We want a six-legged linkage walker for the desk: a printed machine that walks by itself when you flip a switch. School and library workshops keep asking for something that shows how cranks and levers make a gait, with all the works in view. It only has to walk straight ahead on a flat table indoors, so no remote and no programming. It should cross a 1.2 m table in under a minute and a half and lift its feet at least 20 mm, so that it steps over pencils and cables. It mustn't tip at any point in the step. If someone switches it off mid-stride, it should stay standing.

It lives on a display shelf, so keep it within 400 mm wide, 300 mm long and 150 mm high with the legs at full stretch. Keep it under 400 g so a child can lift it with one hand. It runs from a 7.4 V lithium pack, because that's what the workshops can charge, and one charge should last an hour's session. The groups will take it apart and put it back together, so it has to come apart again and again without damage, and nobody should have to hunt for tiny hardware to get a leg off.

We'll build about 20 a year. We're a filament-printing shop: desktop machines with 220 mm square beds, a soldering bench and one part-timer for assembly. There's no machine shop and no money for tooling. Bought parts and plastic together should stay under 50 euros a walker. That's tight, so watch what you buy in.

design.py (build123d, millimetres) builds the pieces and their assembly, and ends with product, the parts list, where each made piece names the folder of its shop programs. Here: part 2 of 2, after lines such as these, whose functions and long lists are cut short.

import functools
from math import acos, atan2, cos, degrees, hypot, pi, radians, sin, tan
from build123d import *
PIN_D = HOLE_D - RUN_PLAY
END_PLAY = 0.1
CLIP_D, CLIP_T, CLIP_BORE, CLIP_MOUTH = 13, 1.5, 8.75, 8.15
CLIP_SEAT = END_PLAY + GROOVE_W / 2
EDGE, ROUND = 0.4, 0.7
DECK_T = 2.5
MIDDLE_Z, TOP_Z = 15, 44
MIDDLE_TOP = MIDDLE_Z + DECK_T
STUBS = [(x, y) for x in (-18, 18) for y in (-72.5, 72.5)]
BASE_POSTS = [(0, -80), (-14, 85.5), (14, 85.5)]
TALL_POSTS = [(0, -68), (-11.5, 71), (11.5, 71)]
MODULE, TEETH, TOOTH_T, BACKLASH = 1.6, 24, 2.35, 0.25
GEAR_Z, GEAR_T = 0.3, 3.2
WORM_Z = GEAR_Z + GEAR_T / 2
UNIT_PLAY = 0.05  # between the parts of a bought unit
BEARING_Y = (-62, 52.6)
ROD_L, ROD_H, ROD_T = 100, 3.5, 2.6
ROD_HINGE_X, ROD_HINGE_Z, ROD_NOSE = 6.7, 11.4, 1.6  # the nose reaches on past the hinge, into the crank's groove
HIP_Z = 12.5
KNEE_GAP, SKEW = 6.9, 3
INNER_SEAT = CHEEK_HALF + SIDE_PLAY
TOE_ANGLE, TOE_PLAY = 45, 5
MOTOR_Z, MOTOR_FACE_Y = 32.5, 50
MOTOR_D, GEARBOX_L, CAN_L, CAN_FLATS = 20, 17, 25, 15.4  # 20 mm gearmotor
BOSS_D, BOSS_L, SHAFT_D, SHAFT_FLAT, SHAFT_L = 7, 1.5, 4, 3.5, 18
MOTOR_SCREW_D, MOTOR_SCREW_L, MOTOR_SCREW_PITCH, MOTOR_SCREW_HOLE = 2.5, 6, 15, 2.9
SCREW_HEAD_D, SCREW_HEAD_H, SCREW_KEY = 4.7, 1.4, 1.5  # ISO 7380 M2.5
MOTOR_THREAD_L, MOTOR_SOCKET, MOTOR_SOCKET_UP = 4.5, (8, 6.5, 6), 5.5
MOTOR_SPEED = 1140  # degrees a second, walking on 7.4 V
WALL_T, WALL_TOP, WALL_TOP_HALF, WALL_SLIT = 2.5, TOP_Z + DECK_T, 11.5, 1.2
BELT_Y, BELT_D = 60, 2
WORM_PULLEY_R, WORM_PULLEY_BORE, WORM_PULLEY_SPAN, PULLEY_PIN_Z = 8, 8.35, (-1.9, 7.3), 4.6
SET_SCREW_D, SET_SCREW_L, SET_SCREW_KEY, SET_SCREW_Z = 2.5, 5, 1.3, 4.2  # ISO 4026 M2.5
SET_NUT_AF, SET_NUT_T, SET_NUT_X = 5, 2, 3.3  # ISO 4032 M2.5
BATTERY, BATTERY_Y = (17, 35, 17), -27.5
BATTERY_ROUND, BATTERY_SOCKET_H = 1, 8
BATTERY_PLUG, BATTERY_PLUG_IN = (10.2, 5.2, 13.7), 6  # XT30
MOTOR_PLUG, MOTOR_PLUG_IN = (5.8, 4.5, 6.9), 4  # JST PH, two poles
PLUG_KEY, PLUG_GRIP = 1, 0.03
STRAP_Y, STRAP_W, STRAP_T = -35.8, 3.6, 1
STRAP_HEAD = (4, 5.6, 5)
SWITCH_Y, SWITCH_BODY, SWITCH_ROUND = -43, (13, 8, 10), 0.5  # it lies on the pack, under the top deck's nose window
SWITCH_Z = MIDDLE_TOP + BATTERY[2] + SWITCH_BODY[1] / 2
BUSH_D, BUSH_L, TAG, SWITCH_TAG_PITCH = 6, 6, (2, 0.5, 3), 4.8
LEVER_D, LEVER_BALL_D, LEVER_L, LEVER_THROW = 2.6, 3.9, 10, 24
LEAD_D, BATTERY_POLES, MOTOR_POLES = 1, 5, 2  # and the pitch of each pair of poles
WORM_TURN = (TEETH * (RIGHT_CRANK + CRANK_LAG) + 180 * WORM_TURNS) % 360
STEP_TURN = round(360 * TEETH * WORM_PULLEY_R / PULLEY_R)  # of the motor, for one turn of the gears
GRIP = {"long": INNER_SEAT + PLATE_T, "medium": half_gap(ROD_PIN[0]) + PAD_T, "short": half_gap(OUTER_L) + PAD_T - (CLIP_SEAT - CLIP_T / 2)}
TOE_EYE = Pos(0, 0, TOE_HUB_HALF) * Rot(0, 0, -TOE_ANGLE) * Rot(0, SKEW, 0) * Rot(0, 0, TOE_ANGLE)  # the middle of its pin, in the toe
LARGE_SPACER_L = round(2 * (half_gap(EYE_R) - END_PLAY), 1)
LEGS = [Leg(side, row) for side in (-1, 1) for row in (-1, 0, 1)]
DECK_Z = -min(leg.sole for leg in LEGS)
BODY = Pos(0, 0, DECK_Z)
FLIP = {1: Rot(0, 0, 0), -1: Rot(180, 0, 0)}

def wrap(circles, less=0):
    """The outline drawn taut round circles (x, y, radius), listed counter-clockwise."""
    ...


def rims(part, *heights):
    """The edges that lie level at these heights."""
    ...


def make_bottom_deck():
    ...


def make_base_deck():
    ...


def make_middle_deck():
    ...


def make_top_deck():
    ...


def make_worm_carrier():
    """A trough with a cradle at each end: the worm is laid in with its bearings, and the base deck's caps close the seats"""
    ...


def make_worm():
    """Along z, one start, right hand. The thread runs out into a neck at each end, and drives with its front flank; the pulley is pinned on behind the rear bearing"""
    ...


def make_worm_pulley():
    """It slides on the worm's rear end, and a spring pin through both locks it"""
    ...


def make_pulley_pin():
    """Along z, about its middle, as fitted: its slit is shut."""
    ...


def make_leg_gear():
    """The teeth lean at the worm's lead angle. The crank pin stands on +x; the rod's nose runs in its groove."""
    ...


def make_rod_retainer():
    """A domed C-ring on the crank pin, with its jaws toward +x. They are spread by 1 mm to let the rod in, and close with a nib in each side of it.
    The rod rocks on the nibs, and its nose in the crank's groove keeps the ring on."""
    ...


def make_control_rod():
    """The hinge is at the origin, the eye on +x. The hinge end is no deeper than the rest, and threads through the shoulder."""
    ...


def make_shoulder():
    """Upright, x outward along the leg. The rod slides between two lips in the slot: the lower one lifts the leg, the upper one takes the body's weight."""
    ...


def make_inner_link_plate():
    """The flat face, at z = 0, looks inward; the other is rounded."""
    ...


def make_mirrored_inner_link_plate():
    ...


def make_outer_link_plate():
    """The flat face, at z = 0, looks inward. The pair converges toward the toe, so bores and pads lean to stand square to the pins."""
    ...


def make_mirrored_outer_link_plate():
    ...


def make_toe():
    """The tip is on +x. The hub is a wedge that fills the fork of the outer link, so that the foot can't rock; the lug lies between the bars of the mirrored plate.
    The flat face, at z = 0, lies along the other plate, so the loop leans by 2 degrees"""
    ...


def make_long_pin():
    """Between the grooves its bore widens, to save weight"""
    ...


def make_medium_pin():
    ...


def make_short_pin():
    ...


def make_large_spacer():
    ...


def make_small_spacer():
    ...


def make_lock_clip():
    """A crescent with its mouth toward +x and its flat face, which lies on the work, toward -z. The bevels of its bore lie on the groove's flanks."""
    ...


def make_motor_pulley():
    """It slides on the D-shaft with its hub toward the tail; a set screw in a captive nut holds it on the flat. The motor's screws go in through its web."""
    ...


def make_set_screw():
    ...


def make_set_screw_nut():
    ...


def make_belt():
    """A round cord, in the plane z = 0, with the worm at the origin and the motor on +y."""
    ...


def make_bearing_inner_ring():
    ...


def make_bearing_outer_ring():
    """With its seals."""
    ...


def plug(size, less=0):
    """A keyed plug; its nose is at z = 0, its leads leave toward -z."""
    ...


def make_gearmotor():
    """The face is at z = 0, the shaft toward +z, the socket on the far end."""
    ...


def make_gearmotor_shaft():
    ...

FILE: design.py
def make_motor_screw():
    with BuildPart() as screw:
        Cylinder(SCREW_HEAD_D / 2, SCREW_HEAD_H, align=(Align.CENTER, Align.CENTER, Align.MIN))
        fillet(rims(screw.part, SCREW_HEAD_H), 1.1)
        Cylinder(MOTOR_SCREW_D / 2, MOTOR_SCREW_L, align=(Align.CENTER, Align.CENTER, Align.MAX))
        with BuildSketch(Plane.XY.offset(SCREW_HEAD_H)):
            RegularPolygon(SCREW_KEY / 2, 6, major_radius=False)
        extrude(amount=-1, mode=Mode.SUBTRACT)
    return screw.part


def make_switch():
    """The body lies below z = 0, the bush above."""
    with BuildPart() as switch:
        Box(*SWITCH_BODY, align=(Align.CENTER, Align.CENTER, Align.MAX))
        fillet(switch.edges().filter_by(Axis.Z), SWITCH_ROUND)
        Cylinder(BUSH_D / 2, BUSH_L, align=(Align.CENTER, Align.CENTER, Align.MIN))
        with Locations((0, 0, -SWITCH_BODY[2])):
            with GridLocations(SWITCH_TAG_PITCH, 0, 2, 1):
                Box(*TAG, rotation=(0, 0, 90), align=(Align.CENTER, Align.CENTER, Align.MAX))
        with Locations((0, 0, BUSH_L - BUSH_D / 2)):
            Sphere(LEVER_BALL_D / 2 + UNIT_PLAY, mode=Mode.SUBTRACT)
        with BuildSketch(Plane.XZ):
            with Locations((0, BUSH_L - BUSH_D / 2)):
                for way in (1, -1):
                    Rectangle(LEVER_D + UNIT_PLAY / 2, LEVER_L, rotation=way * LEVER_THROW / 2, align=(Align.CENTER, Align.MIN))
        extrude(amount=LEVER_D / 2 + UNIT_PLAY, both=True, mode=Mode.SUBTRACT)
    return switch.part


def make_switch_lever():
    with BuildPart() as lever:
        Sphere(LEVER_BALL_D / 2)
        Cylinder(LEVER_D / 2, LEVER_L, align=(Align.CENTER, Align.CENTER, Align.MIN))
        fillet(rims(lever.part, LEVER_L), 1)
    return lever.part


def make_battery():
    """It lies on z = 0, with its socket in the end toward +y."""
    with BuildPart() as battery:
        Box(*BATTERY, align=(Align.CENTER, Align.CENTER, Align.MIN))
        fillet(battery.edges().filter_by(Axis.Y), BATTERY_ROUND)
        with Locations(Location((0, BATTERY[1] / 2 - BATTERY_PLUG_IN, BATTERY_SOCKET_H), (90, 0, 0))):
            add(plug(BATTERY_PLUG, PLUG_GRIP), mode=Mode.SUBTRACT)
    return battery.part


def make_battery_plug():
    return plug(BATTERY_PLUG)


def make_motor_plug():
    return plug(MOTOR_PLUG)


def make_battery_strap():
    """A cable tie round switch and battery and through two slots of the middle deck, whose underside is at z = 0."""
    pack, top, side = DECK_T + BATTERY[2], SWITCH_Z - MIDDLE_Z + SWITCH_BODY[1] / 2, BATTERY[0] / 2
    corners = [(side - ROUND, STRAP_T + ROUND, ROUND), (side - BATTERY_ROUND, pack - BATTERY_ROUND, BATTERY_ROUND), (SWITCH_BODY[0] / 2 - SWITCH_ROUND, top - SWITCH_ROUND, SWITCH_ROUND)]
    corners += [(-x, z, r) for x, z, r in corners[::-1]]
    with BuildPart() as strap:
        with BuildSketch(Plane.XZ):
            add(wrap(corners, -STRAP_T))
            add(wrap(corners), mode=Mode.SUBTRACT)
        extrude(amount=STRAP_W / 2, both=True)
        with Locations((side, 0, pack - BATTERY[2] / 2)):
            Box(*STRAP_HEAD, align=(Align.MIN, Align.CENTER, Align.CENTER))
    return strap.part


def on_y(y, z, turn=0):
    """A place on the centre plane with z pointing to the tail."""
    return BODY * Pos(0, y, z) * Rot(-90, 0, 0) * Rot(0, 0, turn)


def leg_clips(leg):
    """Places of a leg's clips, two for each of hip, knee, rod and toe pin."""
    pins = [(leg.hip, "long", -30), (leg.knee, "long", 20), (leg.rod_pin, "medium", 45), (leg.toe_pin, "short", leg.knee_angle + 190)]
    return [leg.at(point, mouth, way * (GRIP[grip] + CLIP_SEAT)) * FLIP[way] for point, grip, mouth in pins for way in (1, -1)]


def deck_clip(at, z, mouth):
    return BODY * Location((*tuple(at)[:2], z), mouth)


if __name__ == "__main__":
    gear, retainer, rod, shoulder, toe, clip = make_leg_gear(), make_rod_retainer(), make_control_rod(), make_shoulder(), make_toe(), make_lock_clip()
    inner, inner_mirrored = make_inner_link_plate(), make_mirrored_inner_link_plate()
    outer, outer_mirrored = make_outer_link_plate(), make_mirrored_outer_link_plate()
    long_pin, medium_pin, short_pin = make_long_pin(), make_medium_pin(), make_short_pin()
    large_spacer, small_spacer, screw = make_large_spacer(), make_small_spacer(), make_motor_screw()
    inner_ring, outer_ring = make_bearing_inner_ring(), make_bearing_outer_ring()
    switch_at = on_y(SWITCH_Y, SWITCH_Z) * FLIP[-1]
    lever_at = switch_at * Pos(0, 0, BUSH_L - BUSH_D / 2) * Rot(0, LEVER_THROW / 2, 0)
    battery_plug_y, battery_plug_z = BATTERY_Y + BATTERY[1] / 2 - BATTERY_PLUG_IN, MIDDLE_TOP + BATTERY_SOCKET_H
    motor_plug_y, motor_plug_z = MOTOR_FACE_Y - GEARBOX_L - CAN_L - MOTOR_SOCKET[2] + MOTOR_PLUG_IN, MOTOR_Z + MOTOR_SOCKET_UP
    set_screw_at = on_y(BELT_Y + SET_SCREW_Z, MOTOR_Z) * Rot(0, 90, 0)
    pulley_pin_at = on_y(BELT_Y + PULLEY_PIN_Z, WORM_Z, WORM_TURN) * Rot(90, 0, 0)
    clips = [place for leg in LEGS for place in leg_clips(leg)]
    clips += [deck_clip(leg.shoulder, -DECK_T - CLIP_SEAT, leg.arm_angle + 180) * FLIP[-1] for leg in LEGS]
    clips += [deck_clip(leg.shoulder, TOP_Z + DECK_T + CLIP_SEAT, leg.heading) for leg in LEGS]
    clips += [deck_clip(leg.gear, GEAR_Z + GEAR_T + CLIP_SEAT, leg.phase + leg.side * 70) for leg in LEGS]
    clips += [deck_clip((x, y), CLIP_SEAT, 90 + 90 * x / abs(x)) for x, y in STUBS]
    clips += [deck_clip((x, y), MIDDLE_TOP + CLIP_SEAT, -90 * y / abs(y)) for x, y in BASE_POSTS]
    clips += [deck_clip((x, y), TOP_Z + DECK_T + CLIP_SEAT, -90 * y / abs(y)) for x, y in TALL_POSTS]

    assembly = Compound(children=[
        BODY * make_base_deck(),  # Base deck-1
        BODY * make_bottom_deck(),  # Bottom deck-1
        BODY * make_middle_deck(),  # Middle deck-1
        BODY * make_top_deck(),  # Top deck-1
        BODY * make_worm_carrier(),  # Worm carrier-1
        on_y(0, WORM_Z, WORM_TURN) * make_worm(),  # Worm-1
        on_y(BELT_Y, WORM_Z, WORM_TURN) * make_worm_pulley(),  # Worm pulley-1
        pulley_pin_at * make_pulley_pin(),  # Pulley pin-1
        *[on_y(y, WORM_Z) * inner_ring for y in BEARING_Y],  # Bearing inner ring
        *[on_y(y, WORM_Z) * outer_ring for y in BEARING_Y],  # Bearing outer ring
        on_y(MOTOR_FACE_Y, MOTOR_Z) * make_gearmotor(),  # Gearmotor-1
        on_y(MOTOR_FACE_Y, MOTOR_Z) * make_gearmotor_shaft(),  # Gearmotor shaft-1
        *[on_y(MOTOR_FACE_Y + WALL_T, MOTOR_Z + way * MOTOR_SCREW_PITCH / 2) * screw for way in (1, -1)],  # Motor screw
        on_y(BELT_Y, MOTOR_Z) * make_motor_pulley(),  # Motor pulley-1
        set_screw_at * Pos(0, 0, SHAFT_FLAT - SHAFT_D / 2 + SET_SCREW_L) * make_set_screw(),  # Set screw-1
        set_screw_at * Pos(0, 0, SET_NUT_X) * make_set_screw_nut(),  # Set screw nut-1
        on_y(BELT_Y, WORM_Z, 180) * make_belt(),  # Belt-1
        switch_at * make_switch(),  # Switch-1
        lever_at * make_switch_lever(),  # Switch lever-1
        BODY * Pos(0, BATTERY_Y, MIDDLE_TOP) * make_battery(),  # Battery-1
        on_y(battery_plug_y, battery_plug_z) * FLIP[-1] * make_battery_plug(),  # Battery plug-1
        on_y(motor_plug_y, motor_plug_z) * make_motor_plug(),  # Motor plug-1
        BODY * Pos(0, STRAP_Y, MIDDLE_Z) * make_battery_strap(),  # Battery strap-1
        *[BODY * Location(leg.gear, leg.phase) * gear for leg in LEGS],  # Leg gear
        *[BODY * Location(leg.crank, leg.heading) * retainer for leg in LEGS],  # Rod retainer
        *[leg.at(leg.rod_end, leg.tilt) * rod for leg in LEGS],  # Control rod
        *[BODY * Location(leg.shoulder, leg.heading) * shoulder for leg in LEGS],  # Shoulder
        *[leg.at(leg.hip, leg.hip_angle, INNER_SEAT) * inner for leg in LEGS],  # Inner link plate
        *[leg.at(leg.hip, leg.hip_angle, -INNER_SEAT) * FLIP[-1] * inner_mirrored for leg in LEGS],  # Mirrored inner link plate
        *[leg.at(leg.knee, leg.knee_angle, KNEE_GAP) * Rot(0, SKEW, 0) * outer for leg in LEGS],  # Outer link plate
        *[leg.at(leg.knee, leg.knee_angle, -KNEE_GAP) * FLIP[-1] * Rot(0, SKEW, 0) * outer_mirrored for leg in LEGS],  # Mirrored outer link plate
        *[leg.at(leg.toe_pin, leg.toe_angle) * FLIP[-1] * TOE_EYE.inverse() * toe for leg in LEGS],  # Toe
        *[leg.at(point) * long_pin for leg in LEGS for point in (leg.hip, leg.knee)],  # Long pin
        *[leg.at(leg.rod_pin) * medium_pin for leg in LEGS],  # Medium pin
        *[leg.at(leg.toe_pin, leg.knee_angle) * short_pin for leg in LEGS],  # Short pin
        *[leg.at(leg.knee, 0, -LARGE_SPACER_L / 2) * large_spacer for leg in LEGS],  # Large spacer
        *[leg.at(leg.rod_pin) * FLIP[way] * Pos(0, 0, ROD_T / 2 + END_PLAY) * small_spacer for leg in LEGS for way in (1, -1)],  # Small spacer
        *[place * clip for place in clips],  # Lock clip
    ])

    ORANGE, GREEN, PALE, VIOLET = "#ff9a08 plastic", "#74c42c plastic", "#b7b2e0 plastic", "#a574c4 plastic"
    printed = {"Base deck": ORANGE, "Bottom deck": GREEN, "Middle deck": GREEN, "Top deck": ORANGE, "Worm carrier": GREEN, "Worm": GREEN, "Worm pulley": GREEN, "Motor pulley": GREEN,
               "Leg gear": PALE, "Rod retainer": PALE, "Control rod": PALE, "Shoulder": ORANGE, "Inner link plate": ORANGE, "Mirrored inner link plate": ORANGE, "Outer link plate": ORANGE,
               "Mirrored outer link plate": ORANGE, "Toe": ORANGE, "Long pin": GREEN, "Medium pin": GREEN, "Short pin": GREEN, "Large spacer": ORANGE,
               "Small spacer": ORANGE, "Lock clip": VIOLET}
    MOTOR = "DC gear motor 20 mm, 50:1, 9 V 1.5 A stall, 250 rpm, with JST PH socket"
    BEARING = "ball bearing MR148-2RS 8 x 14 x 4"
    SWITCH = "miniature toggle switch on-off 30 V 3 A, plain bush"
    pieces = {name: {"folder": name.lower().replace(" ", "_"), "material": "PLA", "finish": finish} for name, finish in printed.items()}

    pieces |= {
        "Bearing inner ring": {"bought": BEARING, "material": "bearing steel 100Cr6", "finish": "steel", "grams": 0.8},
        "Bearing outer ring": {"bought": BEARING, "material": "bearing steel 100Cr6", "finish": "steel", "grams": 1.4},
        "Gearmotor": {"bought": MOTOR, "material": "steel", "finish": "zinc steel", "grams": 42,
                      "threads": [{"male": False, "d": MOTOR_SCREW_D, "pitch": 0.45, "from": [0, y, 0], "to": [0, y, -MOTOR_THREAD_L]} for y in (MOTOR_SCREW_PITCH / 2, -MOTOR_SCREW_PITCH / 2)]},
        "Gearmotor shaft": {"bought": MOTOR, "material": "steel", "finish": "steel", "grams": 2},
        # All three screws have a nylon locking patch
        "Motor screw": {"bought": "ISO7380 M2.5x6"},
        "Set screw": {"bought": "ISO4026 M2.5x5"},
        "Set screw nut": {"bought": "ISO4032 M2.5"},
        "Pulley pin": {"bought": "light spring pin ISO 13337 2 x 16", "material": "spring steel", "finish": "steel", "grams": 0.15},
        "Belt": {"bought": "endless round polyurethane belt 2 x 128, 85 Shore A", "material": "TPU", "finish": "#e0a860 rubber", "grams": 0.5},
        "Switch": {"bought": SWITCH, "material": "PA6", "finish": "#c0281e plastic", "grams": 4},
        "Switch lever": {"bought": SWITCH, "material": "brass", "finish": "chrome", "grams": 0.5},
        "Battery": {"bought": "lithium polymer battery pack 7.4 V 350 mAh with XT30 socket, and a protection board that balances the cells and cuts off by its own thermistor",
                    "material": "PVC", "finish": "#2a4fa0 plastic", "grams": 20},
        "Battery plug": {"bought": "XT30 plug, 2 poles, keyed, 15 A", "material": "PA6", "finish": "yellow plastic", "grams": 0.8},
        "Motor plug": {"bought": "JST PH plug, 2 poles, keyed, 2 A", "material": "PA6", "finish": "white plastic", "grams": 0.2},
        "Battery strap": {"bought": "releasable cable tie 3.6 x 150", "material": "PA6", "finish": "black plastic", "grams": 0.4, "flexible": True},
    }

    def spot(place):
        return list(place.position)

    def way_of(place, axis=(0, 0, 1)):
        return list((place * Pos(axis)).position - place.position)

    def on_body(x, y, z):
        return [x, y, z + DECK_Z]

    def put(copies, way, travel):
        return {"put": copies.split(", "), "from": list(way), "travel": travel}

    def clip_on(n):
        """A clip is pushed on mouth first."""
        if GEAR_CLIP < n <= STUB_CLIP:
            return {"put": [f"Lock clip-{n}"], "path": [way_of(clips[n - 1], (-PIN_D - END_PLAY, 0, 0)), [0, 0, 12]]}
        return put(f"Lock clip-{n}", way_of(clips[n - 1], (-1, 0, 0)), CLIP_D)

    UP, TAIL, NOSE, LEFT, RIGHT = [0, 0, 1], [0, 1, 0], [0, -1, 0], [-1, 0, 0], [1, 0, 0]
    LOWER_CLIP, UPPER_CLIP, GEAR_CLIP, STUB_CLIP, MIDDLE_CLIP, TOP_CLIP = 48, 54, 60, 66, 70, 73  # the clips that come before each kind
    # Pins, spacers and clips are free to turn; each is listed with a link that it rides on
    bodies = {"frame": ["Base deck-1"], "motor shaft": ["Gearmotor shaft-1", "Motor pulley-1", "Set screw-1", "Set screw nut-1"],
              "worm": ["Worm-1", "Worm pulley-1", "Pulley pin-1", "Bearing inner ring-1", "Bearing inner ring-2"], "switch lever": ["Switch lever-1"]}
    joints = [
        {"name": "motor", "type": "hinge", "on": "frame", "moves": "motor shaft", "at": on_body(0, MOTOR_FACE_Y, MOTOR_Z), "axis": TAIL},
        {"name": "worm", "type": "hinge", "on": "frame", "moves": "worm", "at": on_body(0, 0, WORM_Z), "axis": TAIL},
        {"name": "switch", "type": "hinge", "on": "frame", "moves": "switch lever", "at": spot(lever_at), "axis": way_of(lever_at, (0, -1, 0)), "range": [0, LEVER_THROW], "holds_by": ["Switch-1", "Switch lever-1"]},
    ]
    # The worm, the gears' axles, the cranks and the rods run in PTFE grease; the belt runs dry behind the shield. It is stretched 5.5 %, which the motor's slots set by 1.8 % either way,
    # and slips at 4 to 5 N new and 3 to 4 N once it has settled; walking asks 1.5 N at most. That spares the motor and the teeth. The legs have no clutch
    couples = [{"follows": "worm", "drive": "motor", "between": ["Worm pulley-1", "Motor pulley-1"], "belt": "Belt-1"}]
    stops = [{"joint": "switch", "at": at, "between": ["Switch lever-1", "Switch-1"]} for at in (0, LEVER_THROW)]
    # The plugs are held by their own friction locks
    joins = [["Battery plug-1", "Battery-1", "press"], ["Motor plug-1", "Gearmotor-1", "press"], ["Battery strap-1", "Battery-1", "tie"], ["Battery strap-1", "Middle deck-1", "tie"],
             ["Battery strap-1", "Switch-1", "tie"],
             *[[f"Bearing inner ring-{k}", "Worm-1", "press"] for k in (1, 2)], ["Pulley pin-1", "Worm pulley-1", "press"],
             *[[f"Lock clip-{STUB_CLIP + k}", "Bottom deck-1", "snap"] for k in (1, 2, 3, 4)],
             *[[f"Lock clip-{MIDDLE_CLIP + k}", "Base deck-1", "snap"] for k in (1, 2, 3)],
             *[[f"Lock clip-{TOP_CLIP + k}", "Middle deck-1", "snap"] for k in (1, 2, 3)]]
    loops, leg_groups = [], []
    for n, leg in enumerate(LEGS, 1):
        name, first, pair = leg.name, 8 * n - 7, (2 * n - 1, 2 * n)
        pins = [f"Long pin-{pair[0]}", f"Long pin-{pair[1]}", f"Medium pin-{n}", f"Short pin-{n}"]
        own_clips = [f"Lock clip-{first + k}" for k in range(8)]
        out = way_of(leg.at(leg.hip))
        back, along = [-v for v in out], way_of(leg.at(leg.guide, leg.tilt), (1, 0, 0))
        bodies |= {
            f"{name} gear": [f"Leg gear-{n}"], f"{name} retainer": [f"Rod retainer-{n}"], f"{name} rod": [f"Control rod-{n}"],
            f"{name} shoulder": [f"Shoulder-{n}", f"Lock clip-{LOWER_CLIP + n}", f"Lock clip-{UPPER_CLIP + n}"],
            f"{name} inner link": [f"Inner link plate-{n}", f"Mirrored inner link plate-{n}", *pins[:2], *own_clips[:4]],
            f"{name} outer link": [f"Outer link plate-{n}", f"Mirrored outer link plate-{n}", f"Large spacer-{n}", *[f"Small spacer-{k}" for k in pair], *pins[2:], *own_clips[4:]],
            f"{name} toe": [f"Toe-{n}"],
        }
        joints += [
            {"name": f"{name} gear", "type": "hinge", "on": "frame", "moves": f"{name} gear", "at": on_body(leg.gear.X, leg.gear.Y, WORM_Z), "axis": UP},
            {"name": f"{name} crank", "type": "hinge", "on": f"{name} gear", "moves": f"{name} retainer", "at": on_body(leg.crank.X, leg.crank.Y, ROD_HINGE_Z), "axis": UP},
            {"name": f"{name} rod tilt", "type": "hinge", "on": f"{name} retainer", "moves": f"{name} rod", "at": spot(leg.at(leg.rod_end)), "axis": out},
            {"name": f"{name} swing", "type": "hinge", "on": "frame", "moves": f"{name} shoulder", "at": on_body(leg.shoulder.X, leg.shoulder.Y, HIP_Z), "axis": UP},
            {"name": f"{name} hip", "type": "hinge", "on": f"{name} shoulder", "moves": f"{name} inner link", "at": spot(leg.at(leg.hip)), "axis": out},
            {"name": f"{name} knee", "type": "hinge", "on": f"{name} inner link", "moves": f"{name} outer link", "at": spot(leg.at(leg.knee)), "axis": out},
            {"name": f"{name} toe", "type": "hinge", "on": f"{name} outer link", "moves": f"{name} toe", "at": spot(leg.at(leg.toe_pin)), "axis": out, "range": [0, TOE_PLAY], "holds_by": "load"},
        ]
        stops += [{"joint": f"{name} toe", "at": at, "between": [f"Toe-{n}", f"Mirrored outer link plate-{n}"]} for at in (0, TOE_PLAY)]
        loops += [{"between": [f"{name} rod", f"{name} outer link"], "at": spot(leg.at(leg.rod_pin)), "axis": out},
                  {"type": "slot", "between": [f"{name} rod", f"{name} shoulder"], "at": spot(leg.at(leg.guide)), "axis": out, "along": along}]
        couples += [{"follows": f"{name} gear", "drive": "worm", "ratio": leg.side / TEETH, "between": [f"Leg gear-{n}", "Worm-1"]}]
        joins += [[own_clips[k], pins[k // 2], "snap"] for k in range(8)]
        joins += [[f"Lock clip-{kind + n}", f"Shoulder-{n}", "snap"] for kind in (LOWER_CLIP, UPPER_CLIP)] + [[f"Lock clip-{GEAR_CLIP + n}", "Base deck-1", "snap"]]
        joins += [[f"Rod retainer-{n}", f"Control rod-{n}", "snap"]]
        leg_groups += [{"group": f"{name} crank", "steps": [{"put": [f"Leg gear-{n}"]}, put(f"Rod retainer-{n}", UP, 12)]}, {"group": name, "steps": [
            {"put": [f"Mirrored outer link plate-{n}"]}, put(f"Toe-{n}, Large spacer-{n}, Small spacer-{pair[1]}", out, 20), put(f"Control rod-{n}", out, 20), put(f"Small spacer-{pair[0]}", out, 20),
            put(f"Outer link plate-{n}", out, 20), put(", ".join(pins[2:]), out, 25), *[clip_on(first + k) for k in range(4, 8)],
            put(f"Inner link plate-{n}", out, 20), put(f"Mirrored inner link plate-{n}", back, 20), put(pins[1], out, 35), clip_on(first + 2), clip_on(first + 3),
            put(f"Shoulder-{n}", [-v for v in along], 75), put(pins[0], out, 35), clip_on(first), clip_on(first + 1),
            put(f"@{name} crank", [-v for v in along], 12)]}]

    order = [
        *leg_groups,
        {"group": "worm unit", "steps": [
            {"put": ["Worm-1"]}, put("Bearing inner ring-1, Bearing outer ring-1", NOSE, 15), put("Bearing inner ring-2, Bearing outer ring-2", TAIL, 20),
            put("Worm pulley-1", TAIL, 15), put("Pulley pin-1", way_of(pulley_pin_at), 20)]},
        {"put": ["Bottom deck-1"]}, put("Worm carrier-1", UP, 10), put("@worm unit", UP, 20),
        put("Base deck-1", UP, 20), *[clip_on(STUB_CLIP + k) for k in (1, 2, 3, 4)],
        # Each leg comes down with its gear, whose timing hole goes over the deck's
        *[step for n, leg in enumerate(LEGS, 1) for step in (put(f"@{leg.name}", UP, 30), clip_on(GEAR_CLIP + n), clip_on(LOWER_CLIP + n))],
        {"group": "pulley", "steps": [{"put": ["Motor pulley-1"]}, put("Set screw nut-1", TAIL, 8)]},
        {"group": "motor deck", "steps": [
            {"put": ["Middle deck-1"]}, put("@pulley", UP, 35), put("Gearmotor-1, Gearmotor shaft-1", NOSE, SHAFT_L + 1),
            put("Motor screw-1, Motor screw-2", TAIL, 30), put("Set screw-1", RIGHT, 15),
            # Switch and plugs are soldered to their leads on the bench
            put("Battery-1", UP, 20), put("Battery plug-1", TAIL, BATTERY_PLUG_IN + 1), put("Motor plug-1", NOSE, MOTOR_PLUG_IN + 1),
            put("Switch-1, Switch lever-1", UP, 12), {"put": ["Battery strap-1"], "in_place": "tied"}]},
        put("@motor deck", UP, 40), *[clip_on(MIDDLE_CLIP + k) for k in (1, 2, 3)],
        # The belt is a closed ring. It is fed down through the middle deck's window and rolled onto the free ends of both pulleys; worm and gears stay in place when it is changed
        {"put": ["Belt-1"], "in_place": "threaded"},
        put("Top deck-1", UP, 20), *[clip_on(TOP_CLIP + k) for k in (1, 2, 3)], *[clip_on(UPPER_CLIP + n) for n in range(1, 7)],
    ]

    def lead(colour, *points):
        return {"d": LEAD_D, "finish": f"{colour} rubber", "through": [["frame", on_body(*at), way] for at, way in points]}

    battery_plus, battery_minus = [(way * BATTERY_POLES / 2, battery_plug_y + BATTERY_PLUG[2], battery_plug_z) for way in (1, -1)]
    motor_plus, motor_minus = [(way * MOTOR_POLES / 2, motor_plug_y - MOTOR_PLUG[2], motor_plug_z) for way in (-1, 1)]
    switch_in, switch_out = [(way * SWITCH_TAG_PITCH / 2, SWITCH_Y + SWITCH_BODY[2] + TAG[2], SWITCH_Z) for way in (1, -1)]
    # One rail: the 7.4 V pack, 0.2 A walking and 1.2 A stalled, on 26 AWG leads and plugs of 2 A or more. Plus runs through the switch, which is also the stop, to the motor.
    # The pack is charged through its own socket, with the plug pulled. There is no driver, brake or sensor.
    cables = [
        lead("red", (battery_plus, TAIL), ((7, 1.5, 26), RIGHT), ((12, -4, 30), [0, -1, 0.6]), ((10, -15, 38), [-0.4, -1, 0.3]), (switch_in, NOSE)),
        lead("red", (switch_out, TAIL), ((-5, -16, 40), TAIL), (motor_plus, TAIL)),
        lead("black", (battery_minus, TAIL), ((-7, 1.5, 26), LEFT), ((-11, -3, 29), [0, -1, 0.6]), ((-5, -7.5, 32), RIGHT), ((1, -6, 36), [0.2, 0.6, 1]), (motor_minus, TAIL)),
    ]

    product = {
        "name": "Six-legged linkage walker", "yearly": 20, "pieces": pieces, "bodies": bodies, "joins": joins, "joints": joints, "stops": stops,
        "loops": loops, "couples": couples, "cables": cables, "order": order,
        "drives": [{"joint": "motor", "by": ["Gearmotor-1", "Gearmotor shaft-1"], "rated": 0.06, "peak": 0.23, "speed": MOTOR_SPEED}],
        "show": [{"move": {"switch": LEVER_THROW}, "seconds": 0.6}, {"move": {"motor": STEP_TURN}, "seconds": 4, "steady": True}, {"move": {"switch": 0}, "seconds": 0.6}],
        "spec": {"grams": 320, "volts": 7.4},
    }
